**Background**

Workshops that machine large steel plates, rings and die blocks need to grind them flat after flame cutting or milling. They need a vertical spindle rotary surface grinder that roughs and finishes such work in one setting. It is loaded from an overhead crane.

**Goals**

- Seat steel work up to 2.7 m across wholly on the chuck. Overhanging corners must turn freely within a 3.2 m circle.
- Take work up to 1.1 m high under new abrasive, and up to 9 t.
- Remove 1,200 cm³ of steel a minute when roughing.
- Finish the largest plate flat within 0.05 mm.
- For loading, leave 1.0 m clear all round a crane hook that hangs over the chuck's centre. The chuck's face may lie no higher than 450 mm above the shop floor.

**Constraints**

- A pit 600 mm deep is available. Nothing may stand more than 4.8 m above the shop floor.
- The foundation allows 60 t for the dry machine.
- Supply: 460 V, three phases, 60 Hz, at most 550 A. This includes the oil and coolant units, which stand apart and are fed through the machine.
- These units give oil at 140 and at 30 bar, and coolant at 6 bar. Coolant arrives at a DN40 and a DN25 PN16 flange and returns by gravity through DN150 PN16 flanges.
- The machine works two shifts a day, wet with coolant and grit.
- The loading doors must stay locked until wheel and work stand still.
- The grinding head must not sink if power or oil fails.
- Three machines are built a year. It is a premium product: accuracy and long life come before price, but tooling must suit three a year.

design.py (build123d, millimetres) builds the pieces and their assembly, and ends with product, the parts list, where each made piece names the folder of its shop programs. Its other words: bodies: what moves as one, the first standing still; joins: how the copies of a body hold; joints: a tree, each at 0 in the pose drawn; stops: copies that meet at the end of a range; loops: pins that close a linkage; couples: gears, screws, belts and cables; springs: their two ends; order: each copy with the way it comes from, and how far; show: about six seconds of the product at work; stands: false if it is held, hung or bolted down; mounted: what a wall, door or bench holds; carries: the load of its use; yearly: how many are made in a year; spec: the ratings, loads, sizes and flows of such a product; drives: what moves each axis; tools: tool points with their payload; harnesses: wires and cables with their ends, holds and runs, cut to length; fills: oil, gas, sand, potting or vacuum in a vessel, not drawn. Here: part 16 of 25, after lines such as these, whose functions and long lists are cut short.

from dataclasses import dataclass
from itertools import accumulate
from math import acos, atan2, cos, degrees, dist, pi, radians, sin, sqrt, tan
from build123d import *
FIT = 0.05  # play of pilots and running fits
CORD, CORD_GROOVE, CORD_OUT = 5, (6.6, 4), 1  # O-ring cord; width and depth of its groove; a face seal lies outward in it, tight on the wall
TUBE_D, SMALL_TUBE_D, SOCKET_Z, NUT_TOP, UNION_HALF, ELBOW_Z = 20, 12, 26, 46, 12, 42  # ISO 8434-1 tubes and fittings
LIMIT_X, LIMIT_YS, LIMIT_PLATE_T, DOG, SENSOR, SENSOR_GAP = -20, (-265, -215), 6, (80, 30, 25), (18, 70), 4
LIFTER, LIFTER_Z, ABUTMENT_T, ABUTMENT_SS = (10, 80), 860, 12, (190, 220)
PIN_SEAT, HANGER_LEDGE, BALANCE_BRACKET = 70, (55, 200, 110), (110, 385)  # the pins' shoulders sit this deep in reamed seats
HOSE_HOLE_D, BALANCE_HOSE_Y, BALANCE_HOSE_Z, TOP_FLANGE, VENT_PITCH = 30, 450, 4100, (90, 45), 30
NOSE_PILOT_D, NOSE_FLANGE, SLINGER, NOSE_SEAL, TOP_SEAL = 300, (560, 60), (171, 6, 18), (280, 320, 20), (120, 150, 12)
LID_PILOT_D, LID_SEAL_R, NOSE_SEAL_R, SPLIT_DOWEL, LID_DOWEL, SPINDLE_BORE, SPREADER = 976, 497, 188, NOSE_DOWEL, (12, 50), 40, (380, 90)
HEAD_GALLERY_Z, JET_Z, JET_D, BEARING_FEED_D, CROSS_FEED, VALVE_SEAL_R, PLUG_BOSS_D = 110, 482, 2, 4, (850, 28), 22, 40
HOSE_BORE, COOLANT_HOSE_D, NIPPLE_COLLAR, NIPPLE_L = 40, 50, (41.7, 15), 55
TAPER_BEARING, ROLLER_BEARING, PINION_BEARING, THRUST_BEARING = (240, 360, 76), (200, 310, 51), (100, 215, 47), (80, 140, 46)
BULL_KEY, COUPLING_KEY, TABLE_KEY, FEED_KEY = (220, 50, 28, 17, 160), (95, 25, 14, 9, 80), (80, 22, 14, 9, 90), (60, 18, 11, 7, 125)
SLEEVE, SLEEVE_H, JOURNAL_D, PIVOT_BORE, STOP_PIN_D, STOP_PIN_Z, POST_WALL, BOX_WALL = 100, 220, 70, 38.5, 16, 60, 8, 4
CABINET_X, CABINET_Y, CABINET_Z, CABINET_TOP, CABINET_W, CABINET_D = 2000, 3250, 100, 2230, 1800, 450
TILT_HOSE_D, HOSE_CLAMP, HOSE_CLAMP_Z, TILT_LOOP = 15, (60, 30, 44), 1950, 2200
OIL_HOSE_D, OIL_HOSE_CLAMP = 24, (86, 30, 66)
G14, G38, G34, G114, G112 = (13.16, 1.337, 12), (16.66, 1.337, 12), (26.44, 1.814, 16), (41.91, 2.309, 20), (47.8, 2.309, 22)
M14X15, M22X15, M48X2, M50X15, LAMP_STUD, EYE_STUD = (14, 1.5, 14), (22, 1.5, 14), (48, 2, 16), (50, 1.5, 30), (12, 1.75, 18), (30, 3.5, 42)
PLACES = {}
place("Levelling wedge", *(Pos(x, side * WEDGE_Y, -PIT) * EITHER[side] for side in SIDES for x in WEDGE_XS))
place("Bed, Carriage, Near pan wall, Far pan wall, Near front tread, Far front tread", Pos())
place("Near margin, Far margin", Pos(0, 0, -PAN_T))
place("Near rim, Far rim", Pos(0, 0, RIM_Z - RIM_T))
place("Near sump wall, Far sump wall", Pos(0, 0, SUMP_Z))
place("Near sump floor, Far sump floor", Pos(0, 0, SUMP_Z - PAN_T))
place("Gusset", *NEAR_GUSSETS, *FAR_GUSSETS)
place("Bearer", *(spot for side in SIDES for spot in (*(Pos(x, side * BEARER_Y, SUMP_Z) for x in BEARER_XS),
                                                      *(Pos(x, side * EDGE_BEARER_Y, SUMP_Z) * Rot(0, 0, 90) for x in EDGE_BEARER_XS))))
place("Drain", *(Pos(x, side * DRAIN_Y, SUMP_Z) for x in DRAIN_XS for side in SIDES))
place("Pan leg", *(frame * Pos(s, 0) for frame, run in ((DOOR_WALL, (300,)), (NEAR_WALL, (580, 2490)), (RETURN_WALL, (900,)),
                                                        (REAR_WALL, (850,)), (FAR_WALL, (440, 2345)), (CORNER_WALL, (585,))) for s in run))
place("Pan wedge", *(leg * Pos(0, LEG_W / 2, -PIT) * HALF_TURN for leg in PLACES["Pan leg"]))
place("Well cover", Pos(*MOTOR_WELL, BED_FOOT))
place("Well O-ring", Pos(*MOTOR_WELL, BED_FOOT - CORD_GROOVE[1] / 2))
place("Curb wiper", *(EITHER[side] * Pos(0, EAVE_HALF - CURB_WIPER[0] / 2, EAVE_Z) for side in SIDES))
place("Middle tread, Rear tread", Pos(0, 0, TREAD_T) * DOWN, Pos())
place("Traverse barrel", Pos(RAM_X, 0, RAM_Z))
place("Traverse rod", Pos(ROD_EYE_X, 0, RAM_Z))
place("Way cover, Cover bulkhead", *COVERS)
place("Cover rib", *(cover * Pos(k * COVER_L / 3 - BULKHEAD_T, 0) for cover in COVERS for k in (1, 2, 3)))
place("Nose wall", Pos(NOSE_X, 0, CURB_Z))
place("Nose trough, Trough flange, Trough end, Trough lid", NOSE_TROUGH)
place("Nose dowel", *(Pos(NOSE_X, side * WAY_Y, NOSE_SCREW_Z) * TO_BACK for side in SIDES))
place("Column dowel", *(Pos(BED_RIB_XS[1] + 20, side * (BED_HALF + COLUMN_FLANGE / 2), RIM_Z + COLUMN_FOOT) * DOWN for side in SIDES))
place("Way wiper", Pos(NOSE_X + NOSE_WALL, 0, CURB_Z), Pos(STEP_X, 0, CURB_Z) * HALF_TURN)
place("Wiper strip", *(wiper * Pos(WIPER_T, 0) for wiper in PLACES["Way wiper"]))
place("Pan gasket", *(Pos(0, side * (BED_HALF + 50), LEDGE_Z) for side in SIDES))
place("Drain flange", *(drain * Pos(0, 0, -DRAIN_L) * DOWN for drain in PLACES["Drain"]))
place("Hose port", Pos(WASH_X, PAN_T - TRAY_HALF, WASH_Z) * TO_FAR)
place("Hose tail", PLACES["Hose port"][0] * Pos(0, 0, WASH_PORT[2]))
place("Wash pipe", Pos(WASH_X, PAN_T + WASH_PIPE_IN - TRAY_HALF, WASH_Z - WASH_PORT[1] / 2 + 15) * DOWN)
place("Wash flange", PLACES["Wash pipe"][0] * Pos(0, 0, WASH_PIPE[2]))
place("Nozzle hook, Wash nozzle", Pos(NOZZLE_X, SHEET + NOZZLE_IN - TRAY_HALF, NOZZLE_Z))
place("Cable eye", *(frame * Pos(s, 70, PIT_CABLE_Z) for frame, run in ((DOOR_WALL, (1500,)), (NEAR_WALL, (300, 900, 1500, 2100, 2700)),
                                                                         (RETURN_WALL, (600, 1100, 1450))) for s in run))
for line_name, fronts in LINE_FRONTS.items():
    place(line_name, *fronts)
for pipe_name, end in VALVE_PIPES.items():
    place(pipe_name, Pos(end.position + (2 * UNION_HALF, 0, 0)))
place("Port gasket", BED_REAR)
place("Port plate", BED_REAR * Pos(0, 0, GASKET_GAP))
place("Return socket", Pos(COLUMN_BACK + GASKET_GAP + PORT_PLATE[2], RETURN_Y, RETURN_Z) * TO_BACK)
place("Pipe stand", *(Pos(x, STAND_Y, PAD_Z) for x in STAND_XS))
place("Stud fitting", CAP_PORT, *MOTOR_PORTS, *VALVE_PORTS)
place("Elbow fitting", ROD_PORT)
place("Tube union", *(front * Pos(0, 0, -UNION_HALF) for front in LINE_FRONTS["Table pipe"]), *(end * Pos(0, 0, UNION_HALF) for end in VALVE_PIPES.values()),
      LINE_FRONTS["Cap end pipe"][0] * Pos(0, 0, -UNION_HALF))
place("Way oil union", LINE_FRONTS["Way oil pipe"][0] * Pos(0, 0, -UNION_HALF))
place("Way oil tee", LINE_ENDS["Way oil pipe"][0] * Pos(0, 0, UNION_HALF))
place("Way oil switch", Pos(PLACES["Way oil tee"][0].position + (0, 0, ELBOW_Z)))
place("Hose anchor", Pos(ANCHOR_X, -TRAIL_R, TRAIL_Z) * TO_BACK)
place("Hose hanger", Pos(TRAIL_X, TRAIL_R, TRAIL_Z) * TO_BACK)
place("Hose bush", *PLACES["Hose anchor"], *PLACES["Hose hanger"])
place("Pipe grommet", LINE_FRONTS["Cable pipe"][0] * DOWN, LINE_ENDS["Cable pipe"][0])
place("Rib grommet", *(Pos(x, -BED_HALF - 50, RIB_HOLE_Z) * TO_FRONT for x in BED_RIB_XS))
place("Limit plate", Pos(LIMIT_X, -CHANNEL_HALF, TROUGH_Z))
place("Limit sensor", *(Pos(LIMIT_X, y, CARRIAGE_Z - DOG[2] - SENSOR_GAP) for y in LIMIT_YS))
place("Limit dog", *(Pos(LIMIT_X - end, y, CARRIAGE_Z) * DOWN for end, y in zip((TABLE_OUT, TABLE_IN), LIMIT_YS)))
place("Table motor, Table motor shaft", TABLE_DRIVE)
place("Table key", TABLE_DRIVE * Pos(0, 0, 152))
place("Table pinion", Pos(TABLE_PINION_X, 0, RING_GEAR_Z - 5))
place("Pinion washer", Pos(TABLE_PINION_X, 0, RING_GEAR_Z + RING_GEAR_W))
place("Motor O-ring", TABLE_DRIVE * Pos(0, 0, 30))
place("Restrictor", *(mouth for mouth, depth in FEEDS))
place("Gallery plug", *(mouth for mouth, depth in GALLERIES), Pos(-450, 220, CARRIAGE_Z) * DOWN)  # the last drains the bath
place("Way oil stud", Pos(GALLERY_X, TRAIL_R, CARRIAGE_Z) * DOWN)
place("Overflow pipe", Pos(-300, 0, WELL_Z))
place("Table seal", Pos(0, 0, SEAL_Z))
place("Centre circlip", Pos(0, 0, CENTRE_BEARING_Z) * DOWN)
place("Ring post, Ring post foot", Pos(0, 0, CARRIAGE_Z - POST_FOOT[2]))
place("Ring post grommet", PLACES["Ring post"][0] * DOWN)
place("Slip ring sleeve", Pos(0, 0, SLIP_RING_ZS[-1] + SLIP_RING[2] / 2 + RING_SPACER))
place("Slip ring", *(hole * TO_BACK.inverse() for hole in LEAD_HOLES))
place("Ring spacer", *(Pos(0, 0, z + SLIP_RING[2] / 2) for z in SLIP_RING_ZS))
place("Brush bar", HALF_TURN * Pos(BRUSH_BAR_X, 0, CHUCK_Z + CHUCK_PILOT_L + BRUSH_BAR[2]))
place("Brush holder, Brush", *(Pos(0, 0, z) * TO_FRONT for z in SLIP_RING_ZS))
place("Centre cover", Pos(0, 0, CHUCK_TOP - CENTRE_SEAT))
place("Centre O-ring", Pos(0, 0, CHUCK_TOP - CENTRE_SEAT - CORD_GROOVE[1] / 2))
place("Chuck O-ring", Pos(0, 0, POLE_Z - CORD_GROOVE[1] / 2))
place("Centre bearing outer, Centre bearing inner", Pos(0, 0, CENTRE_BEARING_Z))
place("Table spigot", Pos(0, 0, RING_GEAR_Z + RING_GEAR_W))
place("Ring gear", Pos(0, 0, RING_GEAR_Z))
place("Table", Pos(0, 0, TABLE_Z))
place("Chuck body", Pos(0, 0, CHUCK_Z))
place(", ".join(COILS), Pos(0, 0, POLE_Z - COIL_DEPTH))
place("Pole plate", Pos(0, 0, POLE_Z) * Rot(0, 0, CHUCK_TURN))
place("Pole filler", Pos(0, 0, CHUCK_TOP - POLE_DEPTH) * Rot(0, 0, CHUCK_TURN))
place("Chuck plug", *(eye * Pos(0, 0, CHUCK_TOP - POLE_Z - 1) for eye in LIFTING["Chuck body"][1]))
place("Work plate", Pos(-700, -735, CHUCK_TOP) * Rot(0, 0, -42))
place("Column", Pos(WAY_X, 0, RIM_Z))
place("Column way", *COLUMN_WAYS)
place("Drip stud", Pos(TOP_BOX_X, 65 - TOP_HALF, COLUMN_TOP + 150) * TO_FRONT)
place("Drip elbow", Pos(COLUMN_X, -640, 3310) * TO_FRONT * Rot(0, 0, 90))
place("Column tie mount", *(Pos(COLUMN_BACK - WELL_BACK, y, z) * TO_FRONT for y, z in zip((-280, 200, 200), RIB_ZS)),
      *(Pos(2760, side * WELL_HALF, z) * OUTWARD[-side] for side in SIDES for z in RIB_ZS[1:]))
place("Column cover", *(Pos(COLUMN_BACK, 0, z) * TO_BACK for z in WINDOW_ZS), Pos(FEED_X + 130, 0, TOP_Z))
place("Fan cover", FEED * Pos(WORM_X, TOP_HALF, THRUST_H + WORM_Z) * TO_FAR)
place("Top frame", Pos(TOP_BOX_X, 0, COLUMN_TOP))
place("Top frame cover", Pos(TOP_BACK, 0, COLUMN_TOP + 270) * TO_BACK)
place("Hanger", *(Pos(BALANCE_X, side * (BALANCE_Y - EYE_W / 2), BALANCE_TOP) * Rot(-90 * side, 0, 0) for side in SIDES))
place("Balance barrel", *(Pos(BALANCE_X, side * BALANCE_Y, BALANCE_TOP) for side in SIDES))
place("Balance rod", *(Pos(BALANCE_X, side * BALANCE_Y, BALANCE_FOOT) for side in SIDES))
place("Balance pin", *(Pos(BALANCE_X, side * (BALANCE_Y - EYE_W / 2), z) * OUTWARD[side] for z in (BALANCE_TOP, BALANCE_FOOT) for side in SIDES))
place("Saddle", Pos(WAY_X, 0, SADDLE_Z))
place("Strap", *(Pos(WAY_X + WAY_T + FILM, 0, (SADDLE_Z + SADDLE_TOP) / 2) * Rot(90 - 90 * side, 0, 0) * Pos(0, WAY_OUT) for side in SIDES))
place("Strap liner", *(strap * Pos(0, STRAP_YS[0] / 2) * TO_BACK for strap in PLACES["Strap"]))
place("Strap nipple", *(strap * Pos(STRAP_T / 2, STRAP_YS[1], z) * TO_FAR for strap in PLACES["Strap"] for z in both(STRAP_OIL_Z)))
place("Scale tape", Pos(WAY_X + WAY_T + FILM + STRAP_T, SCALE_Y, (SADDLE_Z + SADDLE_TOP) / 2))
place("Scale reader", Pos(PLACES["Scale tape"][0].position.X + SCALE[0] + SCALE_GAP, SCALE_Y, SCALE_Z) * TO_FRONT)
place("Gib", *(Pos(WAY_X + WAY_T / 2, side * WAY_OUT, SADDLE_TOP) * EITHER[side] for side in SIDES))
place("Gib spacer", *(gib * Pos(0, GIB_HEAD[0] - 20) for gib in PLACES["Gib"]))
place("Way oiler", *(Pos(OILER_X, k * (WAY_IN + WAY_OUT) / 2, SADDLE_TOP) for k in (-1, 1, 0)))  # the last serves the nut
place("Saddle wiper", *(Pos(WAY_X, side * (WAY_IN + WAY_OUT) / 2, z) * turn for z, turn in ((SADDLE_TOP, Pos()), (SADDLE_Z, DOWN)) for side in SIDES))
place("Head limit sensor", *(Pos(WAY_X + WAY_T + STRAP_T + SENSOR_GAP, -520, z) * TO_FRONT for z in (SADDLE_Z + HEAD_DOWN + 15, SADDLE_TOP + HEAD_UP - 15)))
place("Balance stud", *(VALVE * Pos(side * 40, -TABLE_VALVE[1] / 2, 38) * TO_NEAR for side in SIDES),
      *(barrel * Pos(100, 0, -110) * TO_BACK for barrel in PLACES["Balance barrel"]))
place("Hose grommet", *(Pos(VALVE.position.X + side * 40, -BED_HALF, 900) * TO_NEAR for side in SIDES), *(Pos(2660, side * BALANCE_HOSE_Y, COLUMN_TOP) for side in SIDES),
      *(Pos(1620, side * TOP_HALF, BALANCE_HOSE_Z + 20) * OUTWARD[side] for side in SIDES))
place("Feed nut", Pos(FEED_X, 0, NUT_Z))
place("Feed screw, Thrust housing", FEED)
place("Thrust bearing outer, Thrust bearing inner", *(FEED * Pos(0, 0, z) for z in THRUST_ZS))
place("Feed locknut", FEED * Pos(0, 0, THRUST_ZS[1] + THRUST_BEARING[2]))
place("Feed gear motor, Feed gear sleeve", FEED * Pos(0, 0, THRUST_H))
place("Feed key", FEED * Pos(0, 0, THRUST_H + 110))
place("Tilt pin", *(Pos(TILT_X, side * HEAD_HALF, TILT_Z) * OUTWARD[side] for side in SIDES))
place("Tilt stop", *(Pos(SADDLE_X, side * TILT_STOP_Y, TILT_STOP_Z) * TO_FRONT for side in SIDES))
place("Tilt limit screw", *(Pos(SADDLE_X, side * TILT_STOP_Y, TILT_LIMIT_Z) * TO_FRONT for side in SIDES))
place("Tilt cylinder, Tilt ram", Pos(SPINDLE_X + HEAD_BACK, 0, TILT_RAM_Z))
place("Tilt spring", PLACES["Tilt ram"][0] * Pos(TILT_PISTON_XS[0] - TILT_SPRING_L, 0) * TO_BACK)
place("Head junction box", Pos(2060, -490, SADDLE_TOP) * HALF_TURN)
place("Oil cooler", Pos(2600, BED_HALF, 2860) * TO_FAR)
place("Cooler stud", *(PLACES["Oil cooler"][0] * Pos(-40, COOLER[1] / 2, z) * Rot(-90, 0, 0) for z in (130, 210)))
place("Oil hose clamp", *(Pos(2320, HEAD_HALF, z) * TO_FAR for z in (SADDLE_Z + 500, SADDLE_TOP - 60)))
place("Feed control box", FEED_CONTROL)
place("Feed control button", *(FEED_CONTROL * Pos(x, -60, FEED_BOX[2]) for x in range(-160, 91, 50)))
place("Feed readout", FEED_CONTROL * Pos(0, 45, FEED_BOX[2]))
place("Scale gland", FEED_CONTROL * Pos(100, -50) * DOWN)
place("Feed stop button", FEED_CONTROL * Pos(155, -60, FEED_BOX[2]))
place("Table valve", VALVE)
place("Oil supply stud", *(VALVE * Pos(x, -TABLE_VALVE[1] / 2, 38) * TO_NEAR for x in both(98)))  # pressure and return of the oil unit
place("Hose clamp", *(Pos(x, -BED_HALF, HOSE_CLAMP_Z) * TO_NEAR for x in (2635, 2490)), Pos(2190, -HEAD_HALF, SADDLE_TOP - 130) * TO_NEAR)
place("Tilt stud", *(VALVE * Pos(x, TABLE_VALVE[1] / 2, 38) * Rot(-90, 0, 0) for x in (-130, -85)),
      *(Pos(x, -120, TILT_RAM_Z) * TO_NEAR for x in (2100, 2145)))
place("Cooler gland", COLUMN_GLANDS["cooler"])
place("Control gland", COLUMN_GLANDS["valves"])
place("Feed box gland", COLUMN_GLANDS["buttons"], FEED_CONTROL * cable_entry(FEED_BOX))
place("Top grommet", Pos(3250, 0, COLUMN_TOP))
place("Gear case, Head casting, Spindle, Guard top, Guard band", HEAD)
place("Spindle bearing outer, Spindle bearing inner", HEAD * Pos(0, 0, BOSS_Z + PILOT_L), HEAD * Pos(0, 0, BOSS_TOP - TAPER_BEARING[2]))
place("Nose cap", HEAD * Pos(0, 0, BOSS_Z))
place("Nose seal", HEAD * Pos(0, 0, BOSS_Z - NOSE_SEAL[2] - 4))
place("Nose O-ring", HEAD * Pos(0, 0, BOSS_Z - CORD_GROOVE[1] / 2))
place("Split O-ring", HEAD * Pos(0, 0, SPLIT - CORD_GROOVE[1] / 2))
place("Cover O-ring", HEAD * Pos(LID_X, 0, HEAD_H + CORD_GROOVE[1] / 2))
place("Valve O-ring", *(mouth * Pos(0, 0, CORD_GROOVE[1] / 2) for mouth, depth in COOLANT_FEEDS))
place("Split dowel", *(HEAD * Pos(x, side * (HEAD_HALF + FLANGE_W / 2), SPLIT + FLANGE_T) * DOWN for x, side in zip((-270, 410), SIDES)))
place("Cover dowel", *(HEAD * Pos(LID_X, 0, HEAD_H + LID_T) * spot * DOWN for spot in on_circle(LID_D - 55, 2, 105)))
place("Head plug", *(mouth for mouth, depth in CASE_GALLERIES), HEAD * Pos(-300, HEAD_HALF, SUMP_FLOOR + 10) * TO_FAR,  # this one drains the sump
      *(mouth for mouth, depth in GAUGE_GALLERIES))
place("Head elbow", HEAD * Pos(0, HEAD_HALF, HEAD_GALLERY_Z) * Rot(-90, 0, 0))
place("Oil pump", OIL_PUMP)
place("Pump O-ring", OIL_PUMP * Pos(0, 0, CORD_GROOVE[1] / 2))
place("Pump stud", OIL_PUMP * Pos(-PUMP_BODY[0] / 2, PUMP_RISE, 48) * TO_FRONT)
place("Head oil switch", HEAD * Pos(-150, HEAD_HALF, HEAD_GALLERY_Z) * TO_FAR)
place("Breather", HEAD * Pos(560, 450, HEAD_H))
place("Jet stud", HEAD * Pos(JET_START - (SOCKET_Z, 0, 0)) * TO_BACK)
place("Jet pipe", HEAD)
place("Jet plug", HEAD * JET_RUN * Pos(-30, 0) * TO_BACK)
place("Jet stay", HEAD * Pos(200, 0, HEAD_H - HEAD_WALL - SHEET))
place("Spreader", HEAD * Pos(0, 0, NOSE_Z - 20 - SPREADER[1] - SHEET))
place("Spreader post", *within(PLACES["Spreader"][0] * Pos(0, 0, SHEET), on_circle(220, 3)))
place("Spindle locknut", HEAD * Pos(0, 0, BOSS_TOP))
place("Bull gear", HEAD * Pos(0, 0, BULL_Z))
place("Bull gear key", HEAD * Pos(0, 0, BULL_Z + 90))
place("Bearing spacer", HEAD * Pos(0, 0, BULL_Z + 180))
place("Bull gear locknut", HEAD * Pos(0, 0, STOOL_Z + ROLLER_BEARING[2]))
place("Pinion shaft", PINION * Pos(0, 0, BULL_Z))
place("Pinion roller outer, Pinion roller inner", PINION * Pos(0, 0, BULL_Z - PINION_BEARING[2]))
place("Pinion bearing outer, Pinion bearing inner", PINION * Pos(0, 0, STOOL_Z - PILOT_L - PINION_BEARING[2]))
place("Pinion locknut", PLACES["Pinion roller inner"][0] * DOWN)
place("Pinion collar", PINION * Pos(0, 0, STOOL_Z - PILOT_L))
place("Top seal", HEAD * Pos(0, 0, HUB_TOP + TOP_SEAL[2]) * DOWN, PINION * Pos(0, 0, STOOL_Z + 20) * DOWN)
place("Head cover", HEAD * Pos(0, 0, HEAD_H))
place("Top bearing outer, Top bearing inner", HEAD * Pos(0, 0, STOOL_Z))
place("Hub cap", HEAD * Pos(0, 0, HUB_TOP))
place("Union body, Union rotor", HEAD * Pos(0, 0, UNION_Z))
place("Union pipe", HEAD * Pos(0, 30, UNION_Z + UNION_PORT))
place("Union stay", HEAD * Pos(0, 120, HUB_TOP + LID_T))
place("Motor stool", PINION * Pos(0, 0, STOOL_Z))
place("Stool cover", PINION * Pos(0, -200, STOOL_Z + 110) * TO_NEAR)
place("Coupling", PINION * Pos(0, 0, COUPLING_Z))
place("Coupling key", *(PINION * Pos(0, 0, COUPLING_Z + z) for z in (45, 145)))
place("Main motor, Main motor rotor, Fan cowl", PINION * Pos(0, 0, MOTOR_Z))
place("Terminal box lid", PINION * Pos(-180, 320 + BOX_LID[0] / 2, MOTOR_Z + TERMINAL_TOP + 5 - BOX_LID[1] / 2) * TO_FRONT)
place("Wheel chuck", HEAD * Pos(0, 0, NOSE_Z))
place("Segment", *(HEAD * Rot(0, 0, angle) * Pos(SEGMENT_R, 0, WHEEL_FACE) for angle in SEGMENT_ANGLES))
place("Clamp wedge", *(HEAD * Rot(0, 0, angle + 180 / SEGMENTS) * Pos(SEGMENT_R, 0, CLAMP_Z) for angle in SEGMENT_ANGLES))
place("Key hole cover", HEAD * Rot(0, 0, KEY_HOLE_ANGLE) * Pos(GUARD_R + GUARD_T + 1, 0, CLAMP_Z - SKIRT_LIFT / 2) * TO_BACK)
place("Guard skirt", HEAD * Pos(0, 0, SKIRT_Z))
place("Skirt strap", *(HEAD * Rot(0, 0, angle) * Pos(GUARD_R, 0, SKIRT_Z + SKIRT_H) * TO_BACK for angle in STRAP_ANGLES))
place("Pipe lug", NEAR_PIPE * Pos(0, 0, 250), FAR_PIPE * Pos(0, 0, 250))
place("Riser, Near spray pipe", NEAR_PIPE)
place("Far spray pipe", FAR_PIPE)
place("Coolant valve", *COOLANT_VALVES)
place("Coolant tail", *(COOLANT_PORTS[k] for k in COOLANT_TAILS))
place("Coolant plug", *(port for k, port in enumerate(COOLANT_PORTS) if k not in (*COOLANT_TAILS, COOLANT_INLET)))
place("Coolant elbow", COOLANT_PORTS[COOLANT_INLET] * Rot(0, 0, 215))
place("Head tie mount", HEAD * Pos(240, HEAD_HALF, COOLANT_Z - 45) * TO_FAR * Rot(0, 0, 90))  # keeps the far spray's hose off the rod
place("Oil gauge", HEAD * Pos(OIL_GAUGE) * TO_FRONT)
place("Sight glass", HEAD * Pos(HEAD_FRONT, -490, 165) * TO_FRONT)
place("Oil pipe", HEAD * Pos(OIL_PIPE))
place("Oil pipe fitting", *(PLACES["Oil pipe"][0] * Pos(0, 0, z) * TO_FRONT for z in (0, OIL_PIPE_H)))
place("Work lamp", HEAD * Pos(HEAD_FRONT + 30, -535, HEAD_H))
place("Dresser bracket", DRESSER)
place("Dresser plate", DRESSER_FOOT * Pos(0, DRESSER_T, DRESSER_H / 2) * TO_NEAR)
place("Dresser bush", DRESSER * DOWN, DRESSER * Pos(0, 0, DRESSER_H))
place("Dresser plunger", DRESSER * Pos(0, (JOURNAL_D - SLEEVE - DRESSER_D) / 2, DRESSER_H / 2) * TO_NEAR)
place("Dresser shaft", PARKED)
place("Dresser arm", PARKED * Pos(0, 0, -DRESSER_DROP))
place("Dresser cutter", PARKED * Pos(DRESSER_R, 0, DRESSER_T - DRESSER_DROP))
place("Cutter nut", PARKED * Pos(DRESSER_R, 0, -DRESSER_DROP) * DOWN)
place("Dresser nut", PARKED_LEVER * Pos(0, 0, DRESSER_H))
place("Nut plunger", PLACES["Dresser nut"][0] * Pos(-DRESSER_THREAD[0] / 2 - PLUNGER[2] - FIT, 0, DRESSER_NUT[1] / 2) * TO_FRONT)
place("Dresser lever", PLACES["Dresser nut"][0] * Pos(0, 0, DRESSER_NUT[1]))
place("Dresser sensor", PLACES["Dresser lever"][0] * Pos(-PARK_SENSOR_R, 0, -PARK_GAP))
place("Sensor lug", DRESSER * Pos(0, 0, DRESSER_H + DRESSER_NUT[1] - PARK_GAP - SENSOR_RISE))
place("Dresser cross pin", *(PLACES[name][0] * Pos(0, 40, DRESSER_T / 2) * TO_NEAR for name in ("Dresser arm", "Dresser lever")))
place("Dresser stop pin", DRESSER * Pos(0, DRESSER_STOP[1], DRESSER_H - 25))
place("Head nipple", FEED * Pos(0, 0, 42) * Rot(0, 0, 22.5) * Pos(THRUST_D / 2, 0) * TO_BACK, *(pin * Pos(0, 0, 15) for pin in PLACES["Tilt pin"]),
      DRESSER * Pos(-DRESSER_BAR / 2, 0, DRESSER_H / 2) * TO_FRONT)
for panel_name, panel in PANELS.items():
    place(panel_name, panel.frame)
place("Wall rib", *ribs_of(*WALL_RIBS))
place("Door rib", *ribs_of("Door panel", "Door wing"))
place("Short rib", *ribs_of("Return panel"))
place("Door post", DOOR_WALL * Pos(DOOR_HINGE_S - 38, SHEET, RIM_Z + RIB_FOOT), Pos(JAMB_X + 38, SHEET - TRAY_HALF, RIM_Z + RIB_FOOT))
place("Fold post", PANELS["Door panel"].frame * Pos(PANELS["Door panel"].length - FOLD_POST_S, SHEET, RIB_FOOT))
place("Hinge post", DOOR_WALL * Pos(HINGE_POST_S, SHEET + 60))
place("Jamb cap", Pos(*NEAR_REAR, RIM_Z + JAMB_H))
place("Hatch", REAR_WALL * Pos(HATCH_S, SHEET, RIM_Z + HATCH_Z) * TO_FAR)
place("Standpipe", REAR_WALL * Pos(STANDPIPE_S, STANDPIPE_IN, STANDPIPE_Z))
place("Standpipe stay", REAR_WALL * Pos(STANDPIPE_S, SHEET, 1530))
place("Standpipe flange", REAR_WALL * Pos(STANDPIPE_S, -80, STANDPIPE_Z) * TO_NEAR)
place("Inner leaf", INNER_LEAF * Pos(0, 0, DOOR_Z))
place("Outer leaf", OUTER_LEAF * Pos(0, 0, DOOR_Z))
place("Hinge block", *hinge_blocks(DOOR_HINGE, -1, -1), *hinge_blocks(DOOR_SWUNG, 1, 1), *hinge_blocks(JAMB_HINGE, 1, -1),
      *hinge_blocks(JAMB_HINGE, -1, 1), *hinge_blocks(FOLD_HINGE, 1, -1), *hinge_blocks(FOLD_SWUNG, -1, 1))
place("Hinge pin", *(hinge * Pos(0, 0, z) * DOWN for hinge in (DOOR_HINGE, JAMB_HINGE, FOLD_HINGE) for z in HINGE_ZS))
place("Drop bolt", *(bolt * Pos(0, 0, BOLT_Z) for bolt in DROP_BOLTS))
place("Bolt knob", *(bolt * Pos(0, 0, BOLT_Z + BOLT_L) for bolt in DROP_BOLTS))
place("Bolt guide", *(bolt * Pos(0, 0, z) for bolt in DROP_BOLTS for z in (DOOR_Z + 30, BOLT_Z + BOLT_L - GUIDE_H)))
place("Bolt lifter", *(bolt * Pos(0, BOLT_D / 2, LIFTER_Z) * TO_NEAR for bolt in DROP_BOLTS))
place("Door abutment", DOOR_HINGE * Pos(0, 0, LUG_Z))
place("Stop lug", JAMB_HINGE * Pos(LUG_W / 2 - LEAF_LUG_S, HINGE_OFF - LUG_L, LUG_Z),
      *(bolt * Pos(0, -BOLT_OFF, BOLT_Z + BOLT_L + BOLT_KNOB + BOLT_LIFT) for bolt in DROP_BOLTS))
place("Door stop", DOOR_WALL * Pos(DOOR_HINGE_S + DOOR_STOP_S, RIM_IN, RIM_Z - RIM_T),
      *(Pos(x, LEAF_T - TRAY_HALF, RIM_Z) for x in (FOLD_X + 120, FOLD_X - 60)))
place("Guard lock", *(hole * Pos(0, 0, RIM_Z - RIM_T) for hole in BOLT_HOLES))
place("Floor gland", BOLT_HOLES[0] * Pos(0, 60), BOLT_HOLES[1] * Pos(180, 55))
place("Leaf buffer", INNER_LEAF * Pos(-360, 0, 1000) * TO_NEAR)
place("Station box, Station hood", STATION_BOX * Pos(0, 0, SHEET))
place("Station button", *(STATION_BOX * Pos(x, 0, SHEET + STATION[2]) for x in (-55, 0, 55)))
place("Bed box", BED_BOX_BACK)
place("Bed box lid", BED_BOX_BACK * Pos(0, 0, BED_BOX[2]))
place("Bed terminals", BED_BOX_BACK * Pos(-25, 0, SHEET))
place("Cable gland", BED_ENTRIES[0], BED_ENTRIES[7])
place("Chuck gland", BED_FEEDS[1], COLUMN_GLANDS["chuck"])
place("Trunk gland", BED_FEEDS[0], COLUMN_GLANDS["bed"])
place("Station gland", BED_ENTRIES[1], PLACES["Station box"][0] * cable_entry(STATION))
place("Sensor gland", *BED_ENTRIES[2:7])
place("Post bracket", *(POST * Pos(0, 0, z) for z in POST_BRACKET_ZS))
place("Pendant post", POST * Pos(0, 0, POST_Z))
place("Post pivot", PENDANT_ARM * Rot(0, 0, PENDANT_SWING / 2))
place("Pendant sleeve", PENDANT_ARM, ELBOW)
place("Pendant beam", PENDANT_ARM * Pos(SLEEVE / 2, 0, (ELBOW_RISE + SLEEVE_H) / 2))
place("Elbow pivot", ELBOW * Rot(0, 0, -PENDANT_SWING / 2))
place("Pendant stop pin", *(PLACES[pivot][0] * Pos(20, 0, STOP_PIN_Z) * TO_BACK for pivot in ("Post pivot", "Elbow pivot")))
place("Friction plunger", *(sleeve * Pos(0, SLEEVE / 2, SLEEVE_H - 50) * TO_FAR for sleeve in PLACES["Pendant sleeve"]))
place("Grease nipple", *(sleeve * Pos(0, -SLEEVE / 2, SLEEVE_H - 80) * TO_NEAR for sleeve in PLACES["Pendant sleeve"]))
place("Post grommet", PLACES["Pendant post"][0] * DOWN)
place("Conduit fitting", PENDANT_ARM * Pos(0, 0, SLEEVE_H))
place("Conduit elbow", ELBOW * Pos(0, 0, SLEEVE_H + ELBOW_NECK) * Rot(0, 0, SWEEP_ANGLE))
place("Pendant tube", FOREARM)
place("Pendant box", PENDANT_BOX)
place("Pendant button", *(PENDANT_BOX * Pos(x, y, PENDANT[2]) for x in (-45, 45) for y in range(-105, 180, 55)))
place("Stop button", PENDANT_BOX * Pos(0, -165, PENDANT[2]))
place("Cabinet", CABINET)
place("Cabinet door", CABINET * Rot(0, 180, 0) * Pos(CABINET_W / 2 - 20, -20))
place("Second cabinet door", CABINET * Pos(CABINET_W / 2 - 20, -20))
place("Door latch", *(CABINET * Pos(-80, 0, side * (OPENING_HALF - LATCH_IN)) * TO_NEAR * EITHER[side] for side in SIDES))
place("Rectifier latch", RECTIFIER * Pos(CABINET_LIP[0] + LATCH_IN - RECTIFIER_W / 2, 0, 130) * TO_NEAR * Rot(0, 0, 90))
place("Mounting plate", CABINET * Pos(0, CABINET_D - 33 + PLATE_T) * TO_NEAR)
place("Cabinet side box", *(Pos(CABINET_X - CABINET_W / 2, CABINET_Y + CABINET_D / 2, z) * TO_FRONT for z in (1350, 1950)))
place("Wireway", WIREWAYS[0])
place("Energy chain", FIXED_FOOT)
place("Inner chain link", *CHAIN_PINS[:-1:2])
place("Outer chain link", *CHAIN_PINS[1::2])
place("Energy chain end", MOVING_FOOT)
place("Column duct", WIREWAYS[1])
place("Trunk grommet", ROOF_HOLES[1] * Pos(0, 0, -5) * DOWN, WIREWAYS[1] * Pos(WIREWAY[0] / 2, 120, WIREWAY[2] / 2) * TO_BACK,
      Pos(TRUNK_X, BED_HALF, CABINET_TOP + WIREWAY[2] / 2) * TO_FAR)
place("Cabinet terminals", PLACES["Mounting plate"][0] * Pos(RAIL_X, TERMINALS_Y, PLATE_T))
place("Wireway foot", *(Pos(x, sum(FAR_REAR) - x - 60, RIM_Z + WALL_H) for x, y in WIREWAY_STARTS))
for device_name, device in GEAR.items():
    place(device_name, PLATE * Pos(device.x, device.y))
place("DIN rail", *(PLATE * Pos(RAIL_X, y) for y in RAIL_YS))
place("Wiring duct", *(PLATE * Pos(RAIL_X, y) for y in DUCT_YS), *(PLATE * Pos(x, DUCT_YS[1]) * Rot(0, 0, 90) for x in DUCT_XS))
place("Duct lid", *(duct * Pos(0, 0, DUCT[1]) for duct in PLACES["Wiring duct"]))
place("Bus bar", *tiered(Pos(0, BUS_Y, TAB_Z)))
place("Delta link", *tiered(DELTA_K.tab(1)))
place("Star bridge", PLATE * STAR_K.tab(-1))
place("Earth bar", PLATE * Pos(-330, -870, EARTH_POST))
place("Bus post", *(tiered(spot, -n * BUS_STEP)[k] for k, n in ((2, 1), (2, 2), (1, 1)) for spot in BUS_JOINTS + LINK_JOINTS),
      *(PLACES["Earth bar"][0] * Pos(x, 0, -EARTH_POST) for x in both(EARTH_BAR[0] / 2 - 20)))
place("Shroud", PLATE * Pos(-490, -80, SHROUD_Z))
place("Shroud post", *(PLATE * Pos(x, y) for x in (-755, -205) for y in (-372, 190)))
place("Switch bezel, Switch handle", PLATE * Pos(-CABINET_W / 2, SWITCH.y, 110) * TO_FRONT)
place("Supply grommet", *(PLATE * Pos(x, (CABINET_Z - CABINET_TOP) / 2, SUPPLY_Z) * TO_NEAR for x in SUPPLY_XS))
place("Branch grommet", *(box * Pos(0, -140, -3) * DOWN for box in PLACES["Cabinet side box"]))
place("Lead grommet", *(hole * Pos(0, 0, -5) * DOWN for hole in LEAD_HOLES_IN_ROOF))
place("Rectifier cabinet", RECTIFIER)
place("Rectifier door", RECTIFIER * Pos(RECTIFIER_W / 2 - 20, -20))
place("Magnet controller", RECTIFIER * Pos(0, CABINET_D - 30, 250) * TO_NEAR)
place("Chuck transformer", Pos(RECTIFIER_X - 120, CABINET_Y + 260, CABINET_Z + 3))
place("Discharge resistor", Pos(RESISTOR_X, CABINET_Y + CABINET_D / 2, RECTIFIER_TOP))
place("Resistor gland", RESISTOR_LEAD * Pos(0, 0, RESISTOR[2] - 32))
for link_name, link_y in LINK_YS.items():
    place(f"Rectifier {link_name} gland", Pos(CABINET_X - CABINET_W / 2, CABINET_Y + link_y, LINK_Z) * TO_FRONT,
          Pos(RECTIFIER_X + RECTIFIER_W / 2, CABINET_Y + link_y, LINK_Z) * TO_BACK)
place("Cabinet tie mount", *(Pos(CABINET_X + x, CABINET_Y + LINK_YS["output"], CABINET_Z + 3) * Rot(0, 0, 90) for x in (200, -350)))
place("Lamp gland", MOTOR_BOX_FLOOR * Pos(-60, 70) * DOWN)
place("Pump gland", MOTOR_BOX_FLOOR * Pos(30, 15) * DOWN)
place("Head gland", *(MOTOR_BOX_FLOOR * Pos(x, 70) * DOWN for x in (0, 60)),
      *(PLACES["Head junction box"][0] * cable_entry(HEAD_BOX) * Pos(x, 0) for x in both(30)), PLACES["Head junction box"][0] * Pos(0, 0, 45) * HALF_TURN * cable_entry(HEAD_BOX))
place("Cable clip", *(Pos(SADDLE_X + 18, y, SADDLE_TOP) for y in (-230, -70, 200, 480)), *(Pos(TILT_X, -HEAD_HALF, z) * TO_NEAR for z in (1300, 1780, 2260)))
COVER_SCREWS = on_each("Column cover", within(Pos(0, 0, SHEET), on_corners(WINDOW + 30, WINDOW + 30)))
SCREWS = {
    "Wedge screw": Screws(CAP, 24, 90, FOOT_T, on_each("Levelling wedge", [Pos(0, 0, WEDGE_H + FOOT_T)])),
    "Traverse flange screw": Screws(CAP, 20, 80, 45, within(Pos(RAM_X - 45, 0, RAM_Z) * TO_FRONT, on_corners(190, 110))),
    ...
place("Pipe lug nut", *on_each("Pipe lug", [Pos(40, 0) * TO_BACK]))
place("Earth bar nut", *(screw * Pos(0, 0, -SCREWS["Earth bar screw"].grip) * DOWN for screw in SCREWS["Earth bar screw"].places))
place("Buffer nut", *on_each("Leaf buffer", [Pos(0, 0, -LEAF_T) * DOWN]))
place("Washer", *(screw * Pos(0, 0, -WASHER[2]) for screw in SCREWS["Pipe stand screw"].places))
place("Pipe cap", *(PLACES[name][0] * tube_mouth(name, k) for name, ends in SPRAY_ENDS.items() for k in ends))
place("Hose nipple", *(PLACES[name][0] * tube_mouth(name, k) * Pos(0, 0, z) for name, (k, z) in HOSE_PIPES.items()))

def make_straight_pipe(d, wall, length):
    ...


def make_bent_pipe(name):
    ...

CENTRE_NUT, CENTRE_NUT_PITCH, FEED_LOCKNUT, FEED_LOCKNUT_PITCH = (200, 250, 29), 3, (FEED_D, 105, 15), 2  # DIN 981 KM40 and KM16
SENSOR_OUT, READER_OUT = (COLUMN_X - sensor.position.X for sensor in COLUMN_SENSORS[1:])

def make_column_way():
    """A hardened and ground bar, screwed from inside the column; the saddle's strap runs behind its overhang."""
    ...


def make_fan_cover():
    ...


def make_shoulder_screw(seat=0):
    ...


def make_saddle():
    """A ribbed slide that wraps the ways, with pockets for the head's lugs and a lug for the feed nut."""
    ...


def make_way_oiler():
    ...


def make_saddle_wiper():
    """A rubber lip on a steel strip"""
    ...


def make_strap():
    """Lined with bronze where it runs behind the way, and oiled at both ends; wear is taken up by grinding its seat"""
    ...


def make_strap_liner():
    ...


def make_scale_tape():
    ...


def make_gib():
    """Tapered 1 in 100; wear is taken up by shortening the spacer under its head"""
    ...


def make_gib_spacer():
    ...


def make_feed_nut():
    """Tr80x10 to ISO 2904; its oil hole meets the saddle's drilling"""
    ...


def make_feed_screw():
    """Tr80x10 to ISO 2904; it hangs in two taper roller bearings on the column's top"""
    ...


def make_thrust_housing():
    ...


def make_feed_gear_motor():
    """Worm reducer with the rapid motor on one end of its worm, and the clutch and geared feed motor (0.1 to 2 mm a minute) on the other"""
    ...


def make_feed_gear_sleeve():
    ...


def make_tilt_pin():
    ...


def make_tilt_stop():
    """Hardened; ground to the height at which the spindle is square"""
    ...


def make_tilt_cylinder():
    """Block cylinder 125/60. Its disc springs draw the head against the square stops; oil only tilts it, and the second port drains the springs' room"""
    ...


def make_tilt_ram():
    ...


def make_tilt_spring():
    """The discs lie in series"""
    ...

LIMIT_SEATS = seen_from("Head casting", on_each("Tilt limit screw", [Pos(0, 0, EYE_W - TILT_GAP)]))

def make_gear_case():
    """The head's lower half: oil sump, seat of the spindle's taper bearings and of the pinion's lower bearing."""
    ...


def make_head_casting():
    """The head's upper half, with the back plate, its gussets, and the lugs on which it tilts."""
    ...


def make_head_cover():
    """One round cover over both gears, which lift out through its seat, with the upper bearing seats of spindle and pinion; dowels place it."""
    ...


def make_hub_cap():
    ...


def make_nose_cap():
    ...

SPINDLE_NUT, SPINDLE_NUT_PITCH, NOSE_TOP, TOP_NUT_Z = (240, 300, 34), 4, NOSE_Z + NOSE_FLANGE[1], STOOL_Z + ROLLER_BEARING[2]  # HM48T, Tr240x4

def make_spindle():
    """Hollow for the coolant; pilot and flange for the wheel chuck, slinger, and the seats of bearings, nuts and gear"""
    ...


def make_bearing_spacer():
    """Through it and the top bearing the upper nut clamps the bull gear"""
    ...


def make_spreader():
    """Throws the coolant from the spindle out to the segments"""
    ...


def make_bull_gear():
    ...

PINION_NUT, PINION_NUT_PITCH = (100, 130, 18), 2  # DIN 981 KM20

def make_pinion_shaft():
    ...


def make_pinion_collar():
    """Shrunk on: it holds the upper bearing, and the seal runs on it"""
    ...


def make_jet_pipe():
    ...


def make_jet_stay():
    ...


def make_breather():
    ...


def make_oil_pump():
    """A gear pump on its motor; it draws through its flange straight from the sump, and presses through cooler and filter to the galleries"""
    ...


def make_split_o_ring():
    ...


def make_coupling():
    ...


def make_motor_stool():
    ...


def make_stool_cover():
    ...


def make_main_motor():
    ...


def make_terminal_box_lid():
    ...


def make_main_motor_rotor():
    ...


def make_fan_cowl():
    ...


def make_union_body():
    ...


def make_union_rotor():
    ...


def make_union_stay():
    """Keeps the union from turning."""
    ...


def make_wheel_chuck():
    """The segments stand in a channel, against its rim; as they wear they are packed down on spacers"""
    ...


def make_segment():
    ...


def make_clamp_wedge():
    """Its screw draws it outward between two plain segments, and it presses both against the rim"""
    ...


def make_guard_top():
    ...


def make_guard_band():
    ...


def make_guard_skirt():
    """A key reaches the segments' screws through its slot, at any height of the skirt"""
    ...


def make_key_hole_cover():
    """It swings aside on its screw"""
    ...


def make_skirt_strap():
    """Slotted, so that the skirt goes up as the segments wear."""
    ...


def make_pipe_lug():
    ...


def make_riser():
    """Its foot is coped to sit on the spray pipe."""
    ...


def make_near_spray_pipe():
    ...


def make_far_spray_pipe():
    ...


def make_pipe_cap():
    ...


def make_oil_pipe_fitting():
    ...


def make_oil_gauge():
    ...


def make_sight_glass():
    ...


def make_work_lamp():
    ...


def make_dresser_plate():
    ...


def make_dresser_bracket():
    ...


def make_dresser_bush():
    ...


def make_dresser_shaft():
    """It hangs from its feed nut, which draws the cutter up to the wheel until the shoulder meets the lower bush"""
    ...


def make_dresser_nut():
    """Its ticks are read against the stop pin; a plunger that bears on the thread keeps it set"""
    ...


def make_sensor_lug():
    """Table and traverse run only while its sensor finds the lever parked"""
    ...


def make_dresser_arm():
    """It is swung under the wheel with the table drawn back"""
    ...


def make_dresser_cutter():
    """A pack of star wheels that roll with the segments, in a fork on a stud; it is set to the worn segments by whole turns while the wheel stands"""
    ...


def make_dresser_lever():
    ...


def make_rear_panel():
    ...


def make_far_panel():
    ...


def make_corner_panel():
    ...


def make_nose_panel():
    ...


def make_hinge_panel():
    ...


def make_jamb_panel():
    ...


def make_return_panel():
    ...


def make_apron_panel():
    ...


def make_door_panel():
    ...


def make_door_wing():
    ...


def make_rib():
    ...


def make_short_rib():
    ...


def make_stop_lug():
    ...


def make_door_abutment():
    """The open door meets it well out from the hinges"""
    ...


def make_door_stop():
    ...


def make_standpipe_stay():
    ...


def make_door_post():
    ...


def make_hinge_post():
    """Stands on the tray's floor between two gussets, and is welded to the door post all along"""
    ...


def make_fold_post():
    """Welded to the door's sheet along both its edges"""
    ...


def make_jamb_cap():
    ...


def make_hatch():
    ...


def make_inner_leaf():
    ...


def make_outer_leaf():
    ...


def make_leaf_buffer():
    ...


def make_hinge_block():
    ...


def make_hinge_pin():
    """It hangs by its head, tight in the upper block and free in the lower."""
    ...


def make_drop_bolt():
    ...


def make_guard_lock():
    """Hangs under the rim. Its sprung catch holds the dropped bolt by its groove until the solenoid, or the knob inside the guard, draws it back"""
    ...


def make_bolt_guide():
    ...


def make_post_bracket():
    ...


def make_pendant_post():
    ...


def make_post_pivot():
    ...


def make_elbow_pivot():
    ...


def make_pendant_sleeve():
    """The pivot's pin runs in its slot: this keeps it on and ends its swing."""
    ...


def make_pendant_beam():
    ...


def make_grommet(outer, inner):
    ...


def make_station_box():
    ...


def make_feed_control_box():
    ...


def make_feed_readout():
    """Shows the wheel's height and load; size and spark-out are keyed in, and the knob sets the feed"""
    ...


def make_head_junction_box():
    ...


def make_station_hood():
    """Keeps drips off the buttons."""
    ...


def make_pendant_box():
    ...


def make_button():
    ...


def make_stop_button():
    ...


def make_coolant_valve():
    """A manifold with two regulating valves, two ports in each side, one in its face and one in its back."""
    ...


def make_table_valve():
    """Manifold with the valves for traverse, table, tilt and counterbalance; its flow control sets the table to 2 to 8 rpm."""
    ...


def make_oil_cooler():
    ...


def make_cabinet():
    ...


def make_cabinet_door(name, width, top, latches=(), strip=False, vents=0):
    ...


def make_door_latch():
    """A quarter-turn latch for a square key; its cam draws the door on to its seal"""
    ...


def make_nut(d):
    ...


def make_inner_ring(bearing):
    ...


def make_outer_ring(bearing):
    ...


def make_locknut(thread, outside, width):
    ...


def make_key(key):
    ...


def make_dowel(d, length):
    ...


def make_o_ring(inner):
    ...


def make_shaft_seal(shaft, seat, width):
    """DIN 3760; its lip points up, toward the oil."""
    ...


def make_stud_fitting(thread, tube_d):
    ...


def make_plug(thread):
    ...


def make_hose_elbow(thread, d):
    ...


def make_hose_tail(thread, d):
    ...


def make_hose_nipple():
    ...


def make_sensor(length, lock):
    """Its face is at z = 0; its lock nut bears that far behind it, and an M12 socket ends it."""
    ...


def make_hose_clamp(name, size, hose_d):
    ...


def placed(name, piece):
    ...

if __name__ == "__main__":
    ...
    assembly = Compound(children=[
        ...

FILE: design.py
        *placed("Balance pin", make_shoulder_screw(PIN_SEAT)),  # Balance pin
        *placed("Tilt limit screw", make_shoulder_screw()),  # Tilt limit screw
        *placed("Saddle", make_saddle()),  # Saddle
        *placed("Strap", make_strap()),  # Strap
        *placed("Strap liner", make_strap_liner()),  # Strap liner
        *placed("Scale tape", make_scale_tape()),  # Scale tape

        *placed("Scale reader", make_sensor(SENSOR[1], READER_OUT - 4)),  # Scale reader
        *placed("Fan cover", make_fan_cover()),  # Fan cover
        *placed("Column way", make_column_way()),  # Column way
        *placed("Gib", make_gib()),  # Gib
        *placed("Feed nut", make_feed_nut()),  # Feed nut
        *placed("Feed screw", make_feed_screw()),  # Feed screw
        *placed("Thrust housing", make_thrust_housing()),  # Thrust housing
        *placed("Thrust bearing outer", make_outer_ring(THRUST_BEARING)),  # Thrust bearing outer
        *placed("Thrust bearing inner", make_inner_ring(THRUST_BEARING)),  # Thrust bearing inner
        *placed("Feed gear motor", make_feed_gear_motor()),  # Feed gear motor
        *placed("Feed gear sleeve", make_feed_gear_sleeve()),  # Feed gear sleeve
        *placed("Feed key", make_key(FEED_KEY)),  # Feed key
        *placed("Tilt pin", make_tilt_pin()),  # Tilt pin
        *placed("Tilt stop", make_tilt_stop()),  # Tilt stop
        *placed("Tilt cylinder", make_tilt_cylinder()),  # Tilt cylinder
        *placed("Tilt ram", make_tilt_ram()),  # Tilt ram
        *placed("Tilt spring", make_tilt_spring()),  # Tilt spring
        *placed("Oil cooler", make_oil_cooler()),  # Oil cooler
        *placed("Feed control box", make_feed_control_box()),  # Feed control box
        *placed("Feed readout", make_feed_readout()),  # Feed readout
        *placed("Feed control button", make_button()),  # Feed control button
        *placed("Feed stop button", make_stop_button()),  # Feed stop button
        *placed("Table valve", make_table_valve()),  # Table valve
        *placed("Gear case", make_gear_case()),  # Gear case
        *placed("Head casting", make_head_casting()),  # Head casting
        *placed("Spindle", make_spindle()),  # Spindle
        *placed("Guard top", make_guard_top()),  # Guard top
        *placed("Guard band", make_guard_band()),  # Guard band
        *placed("Spindle bearing outer", make_outer_ring(TAPER_BEARING)),  # Spindle bearing outer
        *placed("Spindle bearing inner", make_inner_ring(TAPER_BEARING)),  # Spindle bearing inner
        *placed("Nose cap", make_nose_cap()),  # Nose cap
        *placed("Spindle locknut", make_locknut(*SPINDLE_NUT)),  # Spindle locknut
        *placed("Bull gear", make_bull_gear()),  # Bull gear
        *placed("Bull gear key", make_key(BULL_KEY)),  # Bull gear key
        *placed("Bull gear locknut", make_locknut(*CENTRE_NUT)),  # Bull gear locknut
        *placed("Pinion shaft", make_pinion_shaft()),  # Pinion shaft
        *placed("Pinion bearing outer", make_outer_ring(PINION_BEARING)),  # Pinion bearing outer
        *placed("Pinion bearing inner", make_inner_ring(PINION_BEARING)),  # Pinion bearing inner
        *placed("Pinion roller outer", make_outer_ring(PINION_BEARING)),  # Pinion roller outer
        *placed("Pinion roller inner", make_inner_ring(PINION_BEARING)),  # Pinion roller inner
        *placed("Head cover", make_head_cover()),  # Head cover
        *placed("Top bearing outer", make_outer_ring(ROLLER_BEARING)),  # Top bearing outer
        *placed("Top bearing inner", make_inner_ring(ROLLER_BEARING)),  # Top bearing inner
        *placed("Hub cap", make_hub_cap()),  # Hub cap
        *placed("Union body", make_union_body()),  # Union body
        *placed("Union rotor", make_union_rotor()),  # Union rotor
        *placed("Union pipe", make_bent_pipe("Union pipe")),  # Union pipe
        *placed("Union stay", make_union_stay()),  # Union stay
        *placed("Motor stool", make_motor_stool()),  # Motor stool
        *placed("Stool cover", make_stool_cover()),  # Stool cover
        *placed("Coupling", make_coupling()),  # Coupling
        *placed("Coupling key", make_key(COUPLING_KEY)),  # Coupling key
        *placed("Main motor", make_main_motor()),  # Main motor
        *placed("Main motor rotor", make_main_motor_rotor()),  # Main motor rotor
        *placed("Fan cowl", make_fan_cowl()),  # Fan cowl
        *placed("Terminal box lid", make_terminal_box_lid()),  # Terminal box lid
        *placed("Wheel chuck", make_wheel_chuck()),  # Wheel chuck
        *placed("Segment", make_segment()),  # Segment
        *placed("Clamp wedge", make_clamp_wedge()),  # Clamp wedge
        *placed("Guard skirt", make_guard_skirt()),  # Guard skirt
        *placed("Key hole cover", make_key_hole_cover()),  # Key hole cover
        *placed("Oil pump", make_oil_pump()),  # Oil pump
        *placed("Hose nipple", make_hose_nipple()),  # Hose nipple
        *placed("Skirt strap", make_skirt_strap()),  # Skirt strap
        *placed("Pipe lug", make_pipe_lug()),  # Pipe lug
        *placed("Riser", make_riser()),  # Riser
        *placed("Near spray pipe", make_near_spray_pipe()),  # Near spray pipe
        *placed("Far spray pipe", make_far_spray_pipe()),  # Far spray pipe
        *placed("Coolant valve", make_coolant_valve()),  # Coolant valve
        *placed("Head junction box", make_head_junction_box()),  # Head junction box
        *placed("Oil gauge", make_oil_gauge()),  # Oil gauge
        *placed("Sight glass", make_sight_glass()),  # Sight glass
        *placed("Oil pipe", make_bent_pipe("Oil pipe")),  # Oil pipe
        *placed("Oil pipe fitting", make_oil_pipe_fitting()),  # Oil pipe fitting
        *placed("Work lamp", make_work_lamp()),  # Work lamp
        *placed("Dresser bracket", make_dresser_bracket()),  # Dresser bracket
        *placed("Dresser shaft", make_dresser_shaft()),  # Dresser shaft
        *placed("Dresser nut", make_dresser_nut()),  # Dresser nut
        *placed("Sensor lug", make_sensor_lug()),  # Sensor lug
        *placed("Dresser arm", make_dresser_arm()),  # Dresser arm
        *placed("Dresser cutter", make_dresser_cutter()),  # Dresser cutter
        *placed("Dresser lever", make_dresser_lever()),  # Dresser lever
        *placed("Dresser cross pin", make_dowel(10, 80)),  # Cross pin
        *placed("Bolt lifter", make_dowel(*LIFTER)),  # Cross pin
        *placed("Dresser stop pin", make_dowel(12, 80)),  # Dresser stop pin
        *placed("Gib spacer", make_gib_spacer()),  # Gib spacer
        *placed("Way oiler", make_way_oiler()),  # Way oiler
        *placed("Saddle wiper", make_saddle_wiper()),  # Saddle wiper
        *placed("Head limit sensor", make_sensor(SENSOR[1], SENSOR_OUT - 4)),  # Head limit sensor
        *placed("Balance stud", make_stud_fitting(G14, 10)),  # Small stud fitting
        *placed("Tilt stud", make_stud_fitting(G14, 10)),  # Small stud fitting
        *placed("Hose grommet", make_grommet(HOSE_HOLE_D, TILT_HOSE_D)),  # Hose grommet
        *placed("Oil hose clamp", make_hose_clamp("Oil hose clamp", OIL_HOSE_CLAMP, OIL_HOSE_D)),  # Oil hose clamp
        *placed("Nose seal", make_shaft_seal(*NOSE_SEAL)),  # Nose seal
        *placed("Nose O-ring", make_o_ring(2 * (NOSE_SEAL_R + CORD_OUT) - CORD)),  # Nose O-ring
        *placed("Well O-ring", make_o_ring(2 * (NOSE_SEAL_R + CORD_OUT) - CORD)),  # Nose O-ring
        *placed("Split O-ring", make_split_o_ring()),  # Split O-ring
        *placed("Cover O-ring", make_o_ring(2 * (LID_SEAL_R + CORD_OUT) - CORD)),  # Cover O-ring
        *placed("Valve O-ring", make_o_ring(2 * (VALVE_SEAL_R + CORD_OUT) - CORD)),  # Valve O-ring
        *placed("Pump O-ring", make_o_ring(2 * (VALVE_SEAL_R + CORD_OUT) - CORD)),  # Valve O-ring
        *placed("Cover dowel", make_dowel(*LID_DOWEL)),  # Cover dowel
        *placed("Breather", make_breather()),  # Breather
        *placed("Jet stud", make_stud_fitting(M22X15, SMALL_TUBE_D)),  # Jet stud
        *placed("Jet pipe", make_jet_pipe()),  # Jet pipe
        *placed("Jet plug", make_dowel(SMALL_TUBE_D - 3 - 2 * FIT, 10)),  # Jet plug
        *placed("Jet stay", make_jet_stay()),  # Jet stay
        *placed("Spreader", make_spreader()),  # Spreader
        *placed("Spreader post", make_straight_pipe(TUBE_D, 4, SPREADER[1])),  # Spreader post
        *placed("Bearing spacer", make_bearing_spacer()),  # Bearing spacer
        *placed("Pinion locknut", make_locknut(*PINION_NUT)),  # Pinion locknut
        *placed("Pinion collar", make_pinion_collar()),  # Pinion collar
        *placed("Coolant tail", make_hose_tail(G114, HOSE_BORE)),  # Coolant tail
        *placed("Coolant elbow", make_hose_elbow(G114, HOSE_BORE)),  # Coolant elbow
        *placed("Coolant plug", make_plug(G114)),  # Coolant plug
        *placed("Pipe cap", make_pipe_cap()),  # Pipe cap
        *placed("Dresser plate", make_dresser_plate()),  # Dresser plate
        *placed("Dresser bush", make_dresser_bush()),  # Dresser bush
        *placed("Cutter nut", make_nut(20)),  # Cutter nut
        *placed("Pipe lug nut", make_nut(10)),  # Nut
        *placed("Earth bar nut", make_nut(10)),  # Nut
        *placed("Buffer nut", make_nut(10)),  # Nut
        *placed("Rear panel", make_rear_panel()),  # Rear panel
        *placed("Far panel", make_far_panel()),  # Far panel
        *placed("Corner panel", make_corner_panel()),  # Corner panel
        *placed("Nose panel", make_nose_panel()),  # Nose panel
        *placed("Hinge panel", make_hinge_panel()),  # Hinge panel
        *placed("Jamb panel", make_jamb_panel()),  # Jamb panel
        *placed("Return panel", make_return_panel()),  # Return panel
        *placed("Apron panel", make_apron_panel()),  # Apron panel
        *placed("Door panel", make_door_panel()),  # Door panel
        *placed("Door wing", make_door_wing()),  # Door wing
        *placed("Wall rib", make_rib()),  # Wall rib
        *placed("Door rib", make_rib()),  # Door rib
        *placed("Short rib", make_short_rib()),  # Short rib
        *placed("Door post", make_door_post()),  # Door post
        *placed("Hinge post", make_hinge_post()),  # Hinge post
        *placed("Fold post", make_fold_post()),  # Fold post
        *placed("Guard lock", make_guard_lock()),  # Guard lock
        *placed("Jamb cap", make_jamb_cap()),  # Jamb cap
        *placed("Hatch", make_hatch()),  # Hatch
        *placed("Standpipe", make_bent_pipe("Standpipe")),  # Standpipe
        *placed("Standpipe stay", make_standpipe_stay()),  # Standpipe stay
        *placed("Inner leaf", make_inner_leaf()),  # Inner leaf
        *placed("Outer leaf", make_outer_leaf()),  # Outer leaf
        *placed("Hinge block", make_hinge_block()),  # Hinge block
        *placed("Hinge pin", make_hinge_pin()),  # Hinge pin
        *placed("Drop bolt", make_drop_bolt()),  # Drop bolt
        *placed("Bolt guide", make_bolt_guide()),  # Bolt guide
        *placed("Stop lug", make_stop_lug()),  # Stop lug
        *placed("Door abutment", make_door_abutment()),  # Door abutment
        *placed("Door stop", make_door_stop()),  # Door stop
        *placed("Leaf buffer", make_leaf_buffer()),  # Leaf buffer
        *placed("Station box", make_station_box()),  # Station box
        *placed("Station hood", make_station_hood()),  # Station hood
        *placed("Station button", make_button()),  # Station button
        *placed("Post bracket", make_post_bracket()),  # Post bracket
        *placed("Pendant post", make_pendant_post()),  # Pendant post
        *placed("Post pivot", make_post_pivot()),  # Post pivot
        *placed("Pendant sleeve", make_pendant_sleeve()),  # Pendant sleeve
        *placed("Pendant beam", make_pendant_beam()),  # Pendant beam
        *placed("Elbow pivot", make_elbow_pivot()),  # Elbow pivot
        *placed("Pendant stop pin", make_dowel(STOP_PIN_D, 30)),  # Pendant stop pin
        *placed("Pendant tube", make_bent_pipe("Pendant tube")),  # Pendant tube
        *placed("Pendant box", make_pendant_box()),  # Pendant box
        *placed("Pendant button", make_button()),  # Pendant button
        *placed("Stop button", make_stop_button()),  # Stop button
        *placed("Cabinet", make_cabinet()),  # Cabinet

        *placed("Cabinet door", make_cabinet_door("Cabinet door", CABINET_W / 2, CABINET_TOP, PLACES["Door latch"], strip=True)),  # Cabinet door
        *placed("Second cabinet door", make_cabinet_door("Second cabinet door", CABINET_W / 2, CABINET_TOP)),  # Second cabinet door
        *placed("Door latch", make_door_latch()),  # Door latch
